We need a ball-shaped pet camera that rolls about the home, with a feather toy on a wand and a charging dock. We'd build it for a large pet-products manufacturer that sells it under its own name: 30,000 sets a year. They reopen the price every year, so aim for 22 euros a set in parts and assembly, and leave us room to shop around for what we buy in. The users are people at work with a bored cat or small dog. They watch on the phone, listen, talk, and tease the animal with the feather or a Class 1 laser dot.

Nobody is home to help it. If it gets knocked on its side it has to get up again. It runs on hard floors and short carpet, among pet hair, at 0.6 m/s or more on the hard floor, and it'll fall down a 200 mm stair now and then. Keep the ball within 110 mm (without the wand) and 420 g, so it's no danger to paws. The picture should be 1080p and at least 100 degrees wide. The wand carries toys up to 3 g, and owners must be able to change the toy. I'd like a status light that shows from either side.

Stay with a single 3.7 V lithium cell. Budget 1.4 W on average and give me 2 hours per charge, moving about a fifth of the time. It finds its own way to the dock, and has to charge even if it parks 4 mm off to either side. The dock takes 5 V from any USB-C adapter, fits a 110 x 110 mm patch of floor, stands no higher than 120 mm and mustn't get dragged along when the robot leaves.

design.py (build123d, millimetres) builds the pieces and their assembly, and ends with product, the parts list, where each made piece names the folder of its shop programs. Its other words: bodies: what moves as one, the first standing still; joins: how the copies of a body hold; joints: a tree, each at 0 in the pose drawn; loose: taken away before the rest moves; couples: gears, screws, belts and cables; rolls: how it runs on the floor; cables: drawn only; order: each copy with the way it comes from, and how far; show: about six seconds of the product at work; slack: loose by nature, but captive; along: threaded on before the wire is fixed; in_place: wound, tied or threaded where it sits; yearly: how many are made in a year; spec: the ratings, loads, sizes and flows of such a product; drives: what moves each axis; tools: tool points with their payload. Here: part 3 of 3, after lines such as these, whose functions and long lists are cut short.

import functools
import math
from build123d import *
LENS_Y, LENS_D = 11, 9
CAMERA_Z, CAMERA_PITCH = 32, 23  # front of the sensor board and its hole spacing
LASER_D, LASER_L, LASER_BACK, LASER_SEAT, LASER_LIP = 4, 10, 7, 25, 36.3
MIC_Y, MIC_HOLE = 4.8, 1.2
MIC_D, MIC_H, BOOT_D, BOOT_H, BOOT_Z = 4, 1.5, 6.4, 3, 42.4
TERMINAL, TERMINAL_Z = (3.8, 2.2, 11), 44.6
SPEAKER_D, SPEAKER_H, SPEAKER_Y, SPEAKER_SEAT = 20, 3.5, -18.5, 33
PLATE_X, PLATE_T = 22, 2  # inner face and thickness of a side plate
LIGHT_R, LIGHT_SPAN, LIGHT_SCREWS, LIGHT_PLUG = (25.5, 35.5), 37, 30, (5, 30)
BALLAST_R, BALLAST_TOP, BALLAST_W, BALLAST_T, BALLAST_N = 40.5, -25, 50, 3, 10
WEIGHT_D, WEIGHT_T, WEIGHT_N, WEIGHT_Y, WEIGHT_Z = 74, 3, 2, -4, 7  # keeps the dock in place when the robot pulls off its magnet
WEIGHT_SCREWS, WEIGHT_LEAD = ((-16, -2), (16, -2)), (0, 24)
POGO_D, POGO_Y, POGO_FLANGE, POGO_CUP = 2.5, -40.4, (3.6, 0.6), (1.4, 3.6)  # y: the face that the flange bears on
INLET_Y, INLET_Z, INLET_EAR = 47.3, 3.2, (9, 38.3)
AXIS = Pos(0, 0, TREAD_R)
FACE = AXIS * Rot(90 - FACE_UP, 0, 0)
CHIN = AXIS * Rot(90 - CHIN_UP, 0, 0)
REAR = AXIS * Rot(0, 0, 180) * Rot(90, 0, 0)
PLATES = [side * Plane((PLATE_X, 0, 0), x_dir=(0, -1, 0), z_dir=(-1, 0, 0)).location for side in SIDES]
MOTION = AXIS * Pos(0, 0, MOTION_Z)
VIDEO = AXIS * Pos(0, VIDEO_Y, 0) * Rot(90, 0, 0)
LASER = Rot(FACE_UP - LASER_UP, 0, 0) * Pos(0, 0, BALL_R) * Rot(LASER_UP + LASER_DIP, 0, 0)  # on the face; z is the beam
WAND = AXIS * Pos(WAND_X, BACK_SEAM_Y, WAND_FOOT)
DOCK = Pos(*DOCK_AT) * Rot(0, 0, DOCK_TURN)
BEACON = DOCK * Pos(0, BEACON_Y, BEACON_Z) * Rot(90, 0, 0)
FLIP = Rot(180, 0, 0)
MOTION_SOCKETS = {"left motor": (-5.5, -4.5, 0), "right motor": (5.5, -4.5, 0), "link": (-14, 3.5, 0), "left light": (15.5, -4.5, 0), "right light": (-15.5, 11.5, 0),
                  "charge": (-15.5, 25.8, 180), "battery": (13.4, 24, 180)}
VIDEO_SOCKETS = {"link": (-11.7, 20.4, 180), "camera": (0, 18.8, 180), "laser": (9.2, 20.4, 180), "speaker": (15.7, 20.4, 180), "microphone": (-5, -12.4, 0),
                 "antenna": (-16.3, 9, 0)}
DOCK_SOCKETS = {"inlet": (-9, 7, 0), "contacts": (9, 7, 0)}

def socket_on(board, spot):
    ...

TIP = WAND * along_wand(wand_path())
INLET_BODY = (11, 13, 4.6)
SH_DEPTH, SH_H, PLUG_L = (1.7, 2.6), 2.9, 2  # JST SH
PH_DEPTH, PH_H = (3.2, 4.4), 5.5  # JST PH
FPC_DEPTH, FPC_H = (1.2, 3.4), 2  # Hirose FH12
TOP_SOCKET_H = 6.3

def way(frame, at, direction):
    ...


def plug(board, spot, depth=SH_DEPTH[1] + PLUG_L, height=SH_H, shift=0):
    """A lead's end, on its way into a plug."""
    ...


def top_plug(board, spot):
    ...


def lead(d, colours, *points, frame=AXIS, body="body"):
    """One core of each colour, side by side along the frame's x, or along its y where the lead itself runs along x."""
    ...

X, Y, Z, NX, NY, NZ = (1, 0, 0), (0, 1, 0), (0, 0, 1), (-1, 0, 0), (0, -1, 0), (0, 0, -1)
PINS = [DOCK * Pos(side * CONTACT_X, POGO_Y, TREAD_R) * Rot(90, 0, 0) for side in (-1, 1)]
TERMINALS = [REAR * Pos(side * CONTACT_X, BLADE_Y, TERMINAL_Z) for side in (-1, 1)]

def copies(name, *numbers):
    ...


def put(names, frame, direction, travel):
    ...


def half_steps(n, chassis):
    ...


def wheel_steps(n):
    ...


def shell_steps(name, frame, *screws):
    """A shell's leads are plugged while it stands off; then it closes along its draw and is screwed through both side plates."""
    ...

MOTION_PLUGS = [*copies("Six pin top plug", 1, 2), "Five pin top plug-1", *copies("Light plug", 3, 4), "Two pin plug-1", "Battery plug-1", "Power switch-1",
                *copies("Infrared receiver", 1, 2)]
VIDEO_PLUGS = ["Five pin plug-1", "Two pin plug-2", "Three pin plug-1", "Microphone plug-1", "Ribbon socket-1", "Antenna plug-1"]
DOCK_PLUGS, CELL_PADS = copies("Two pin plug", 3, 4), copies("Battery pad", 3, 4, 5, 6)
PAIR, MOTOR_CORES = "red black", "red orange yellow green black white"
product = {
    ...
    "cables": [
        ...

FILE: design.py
        *lead(1, "white black red", ((17.6, 22, 5), Z), ((17.2, 25.6, 8.5), Y), ((14.9, 34.5, 6.4), Y), ((14.8, 38.2, 10.1), Z), ((14.2, 34.5, 13.8), NY),
              plug(MOTION, MOTION_SOCKETS["battery"], PH_DEPTH[1] + PLUG_L, PH_H)),
        *lead(0.8, "red", way(TERMINALS[0], (0, 0, -TERMINAL[2]), NZ), ((7, 30.6, 1.5), NZ), ((3.5, 30.6, -2), NX), ((-10.5, 30.6, -2), NX), ((-14, 34, -1.5), Y),
              ((-14.5, 38.5, 3.5), Z), ((-14.6, 37.5, 9), (0, -0.4, 1)), ((-15, 33.4, 12.45), NY), plug(MOTION, MOTION_SOCKETS["charge"], shift=-0.5)),
        *lead(0.8, "black", way(TERMINALS[1], (0, 0, -TERMINAL[2]), NZ), ((-7, 30.6, 2.4), NZ), ((-3, 32, -1.2), X), ((4, 33.5, -2), X), ((7, 36.5, -3), Y),
              ((4, 39.5, -4), NX), ((-11, 39.5, -4), NX), ((-15.8, 39, 1), Z), ((-15.8, 37.5, 9), (0, -0.4, 1)), ((-16, 33.4, 12.45), NY),
              plug(MOTION, MOTION_SOCKETS["charge"], shift=0.5)),
        # The two light boards face opposite ways; on each, red goes to pin 1.
        *lead(0.6, PAIR, way(PLATES[0], (*LIGHT_PLUG, TOP_SOCKET_H - PLATE_T), Z), way(AXIS, (12, -5, 30), NX), way(AXIS, (8.8, -5, 27), NZ), way(AXIS, (12.2, -4.5, 24), X),
              top_plug(MOTION, MOTION_SOCKETS["left light"]), frame=AXIS * FLIP),
        *lead(0.6, PAIR, way(PLATES[1], (*LIGHT_PLUG, TOP_SOCKET_H - PLATE_T), Z), ((-12, 5, 30), X), ((-8.8, 7.5, 27.5), (0, 1, -1)), ((-12.4, 11, 23.5), (-1, 0.3, -0.5)),
              top_plug(MOTION, MOTION_SOCKETS["right light"])),
        *lead(0.3, "orange " * 12, way(FACE, (0, LENS_Y + 8, CAMERA_Z - 0.5), Y), ((0, -18, 33.5), Y), ((0, 1, 33.5), Y), ((0, 3.5, 31), NZ), ((0, 1, 28.5), NY),
              ((0, -16, 28.5), NY), plug(VIDEO, VIDEO_SOCKETS["camera"], FPC_DEPTH[1] + 1, FPC_H)),
        *lead(0.6, "black red", way(FACE * LASER, (0, 0, -LASER_BACK - LASER_L), NZ), ((0, 10, 41.5), Y), ((0.5, 13, 38.5), NZ), ((1, 10, 35.5), NY), ((5, -7, 35.5), (0.3, -1, 0)),
              ((8.6, -17.5, 32), (0.2, -1, -0.8)), plug(VIDEO, VIDEO_SOCKETS["laser"])),
        *lead(0.8, "black", ((-10, -5.5, 44.7), (0, 0.6, -1)), ((-10, 1, 41.2), Y), ((-11, 10, 40.8), Y), ((-12, 13.5, 37.3), NZ), ((-13, 10, 33.8), NY), ((-15.5, -12, 33.8), NY),
              ((-16.3, -21.2, 25), NZ), way(socket_on(VIDEO, VIDEO_SOCKETS["antenna"]), (0, 3.2, 1.7), NY)),
        *lead(0.6, PAIR, way(CHIN, (0, MIC_Y, BOOT_Z + 0.3), NZ), ((4.5, -33.5, -14.5), X), ((11, -33.5, -15), X), ((15, -37, -13), (0, -0.8, 1)), ((11, -38, -9.5), NX),
              ((-10, -38, -9.5), NX), ((-14, -36, -12.4), (0, 0.8, -1)), ((-9.5, -32, -14), X), top_plug(VIDEO, VIDEO_SOCKETS["microphone"])),
        *lead(0.6, PAIR, ((-4, SPEAKER_SEAT - 3.3, -12.5), NY), ((-4.6, 27.3, -9.8), Z), ((-12, 28.2, 2), Z), ((-13.5, 31.4, 9), Z), ((-13.5, 31.4, 13), Z),
              ((-11, 26, 16.5), (0.7, -1, 0)), ((13, 6, 19), (1, -1, 0.1)), ((18.5, -4.5, 20), NY), ((15.6, -14, 26), (-0.2, -1, 1)), ((15.2, -18.3, 28.4), NY),
              plug(VIDEO, VIDEO_SOCKETS["speaker"], shift=0.5)),
        *lead(0.8, PAIR, ((0, INLET_Y - INLET_BODY[1], 5.5), NY), ((0, 28, 5.5), NY), ((*WEIGHT_LEAD, 9.5), Z), ((*WEIGHT_LEAD, 14), Z), ((-7, 15, 19), NY), ((-9, -20, 19), NY),
              ((-9, -26, 25), Z), ((-9, -20, 31), Y), ((-9, 2, 31), Y), ((-9, 8, 37), Z), ((-9, 2, 43), NY), ((-9, -4, 43), NY), ((-9, -10.45, 50), Z),
              plug(BEACON, DOCK_SOCKETS["inlet"]), frame=DOCK, body="dock"),
        *(core for place, side, colour in zip(PINS, (-1, 1), ("black", "red")) for core in lead(
            0.8, colour, way(place, (0, 0, -POGO_FLANGE[1] - POGO_CUP[1]), NZ), ((side * 5.5, -27, 39), NZ), ((6, -19, 30 + side), Y), ((9 - side / 2, -10.45, 39), Z),
            plug(BEACON, DOCK_SOCKETS["contacts"], shift=-side / 2), frame=DOCK, body="dock"))],
    "order": [
        {"group": "right half", "steps": [*half_steps(2, "Right chassis-1"), *(put(f"Ballast plate-{k + 1}", AXIS, X, 35) for k in range(BALLAST_N)),
                                          put(copies("Ballast screw", 1, 2), AXIS, X, 45)]},
        {"group": "left half", "steps": half_steps(1, "Left chassis-1")},
        {"group": "cell", "steps": [{"put": ["Battery-1"]}, put(CELL_PADS[::2], AXIS, NY, 5), put(CELL_PADS[1::2], AXIS, Y, 5)]},
        {"group": "face", "steps": [
            {"put": ["Face panel-1"]}, put("Bezel-1", FACE, Z, 12), put("Laser-1", FACE * LASER, NZ, 35), put("Antenna-1", AXIS, NZ, 4),
            put("Lens gasket-1", FACE, NZ, 20), put(["Camera-1", "Lens glass-1"], FACE, NZ, 45), put(copies("Camera screw", 1, 2), FACE, NZ, 35)]},
        {"group": "chin", "steps": [
            {"put": ["Chin shell-1"]}, put("Microphone boot-1", CHIN, NZ, 35), put("Microphone-1", CHIN, NZ, 35), put("Chin skid-1", CHIN, Z, 15)]},
        {"group": "back", "steps": [
            {"put": ["Rear shell-1"]}, put(copies("Charging pad", 1, 2), REAR, Z, 14), put("Magnet-1", REAR, NZ, 40), put(copies("Pad terminal", 1, 2), REAR, NZ, 40),
            put("Sensor window-1", REAR, Z, 8), put("Power button-1", REAR, NZ, 40), put("Speaker gasket-1", REAR, NZ, 28), put("Speaker-1", REAR, NZ, 28)]},
        {"group": "motion board", "steps": [{"put": ["Motion board-1"]}, put(MOTION_PLUGS, MOTION, Z, 10)]},
        {"group": "video board", "steps": [{"put": ["Video board-1"]}, put(VIDEO_PLUGS, VIDEO, Z, 10)]},
        # The frame is closed while it is open all round, with only the cell in it; the boards then slide in, and motors, lights, link and cell are plugged from outside.
        {"put": ["@right half"]}, put("@cell", AXIS, X, 45), put("@left half", AXIS, X, 45), put(copies("Body screw", 1, 2), AXIS, X, 45),
        put("@motion board", AXIS, Y, 55), put("@video board", AXIS, Z, 55),
        {"put": ["Wand socket-1"], "path": [[-9, 0, 0], [0, 0, 15]]},
        *shell_steps("back", REAR, 3, 4), *shell_steps("chin", CHIN, 2), *shell_steps("face", FACE, 1),
        *wheel_steps(1), *wheel_steps(2),
        {"group": "wand", "steps": [
            {"put": ["Wand-1"]}, put("Wand ferrule-1", WAND, NZ, 15), put("Stop sleeve-1", TIP, Z, 10), put("Swivel clip-1", TIP, Z, 10), put("Tip bead-1", TIP, Z, 6),
            {"put": ["Lure eyelet-1", "Feather tuft-1", "Feather quills-1"], "in_place": "opened"}]},
        put("@wand", WAND, Z, 15),
        {"group": "dock base", "steps": [
            # The inlet's lead is laid into the chimney's slot; the weights then go on over its plug.
            {"put": ["Dock base-1"]}, put("Power inlet-1", DOCK, Z, 15), put(copies("Inlet screw", 1, 2), DOCK, Z, 15),
            *(put(f"Dock weight-{k + 1}", DOCK, Z, 30) for k in range(WEIGHT_N)),
            put(copies("Weight screw", 1, 2), DOCK, Z, 30), put(copies("Dock pad", 1, 2), DOCK, NZ, 5)]},
        {"group": "dock board", "steps": [{"put": ["Dock board-1"]}, put(DOCK_PLUGS, BEACON, Z, 10)]},
        {"group": "dock cap", "steps": [{"put": ["Dock cap-1"]}, put("Indicator window-1", DOCK, NY, 8)]},
        {"group": "dock", "steps": [
            {"put": ["Dock housing-1"]}, put("Dock magnet-1", DOCK, Z, 25),
            # The pins come soldered to their lead, and go in from the inside.
            {"put": copies("Contact pin", 1, 2), "path": [list(12 * Plane(DOCK).y_dir), [0, 0, 20]]},
            put("@dock base", DOCK, NZ, 35), put(copies("Dock screw", 1, 2, 3), DOCK, NZ, 40), put("Beacon baffle-1", DOCK, Z, 25),
            put(copies("Baffle screw", 1, 2), DOCK, Z, 15), put("@dock board", DOCK, Z, 20), put("@dock cap", DOCK, Z, 45)]},
        put("@dock", DOCK, Z, 20)],
    "show": [{"light": True, "seconds": 0.5}, {"move": {"roll": 290, "dock": 290, "lure.turn": 25}, "seconds": 2}, {"move": {"lure.turn": -30}, "seconds": 0.6},
             {"move": {"roll": 120, "dock": 120, "lure.turn": 20}, "seconds": 1.2}, {"move": {"roll": 0, "dock": 0, "lure.turn": 0}, "seconds": 1.5}],
    "spec": {"grams": 358 + 280, "volts": 3.7, "watts": 1.4, "run_hours": 2},
}
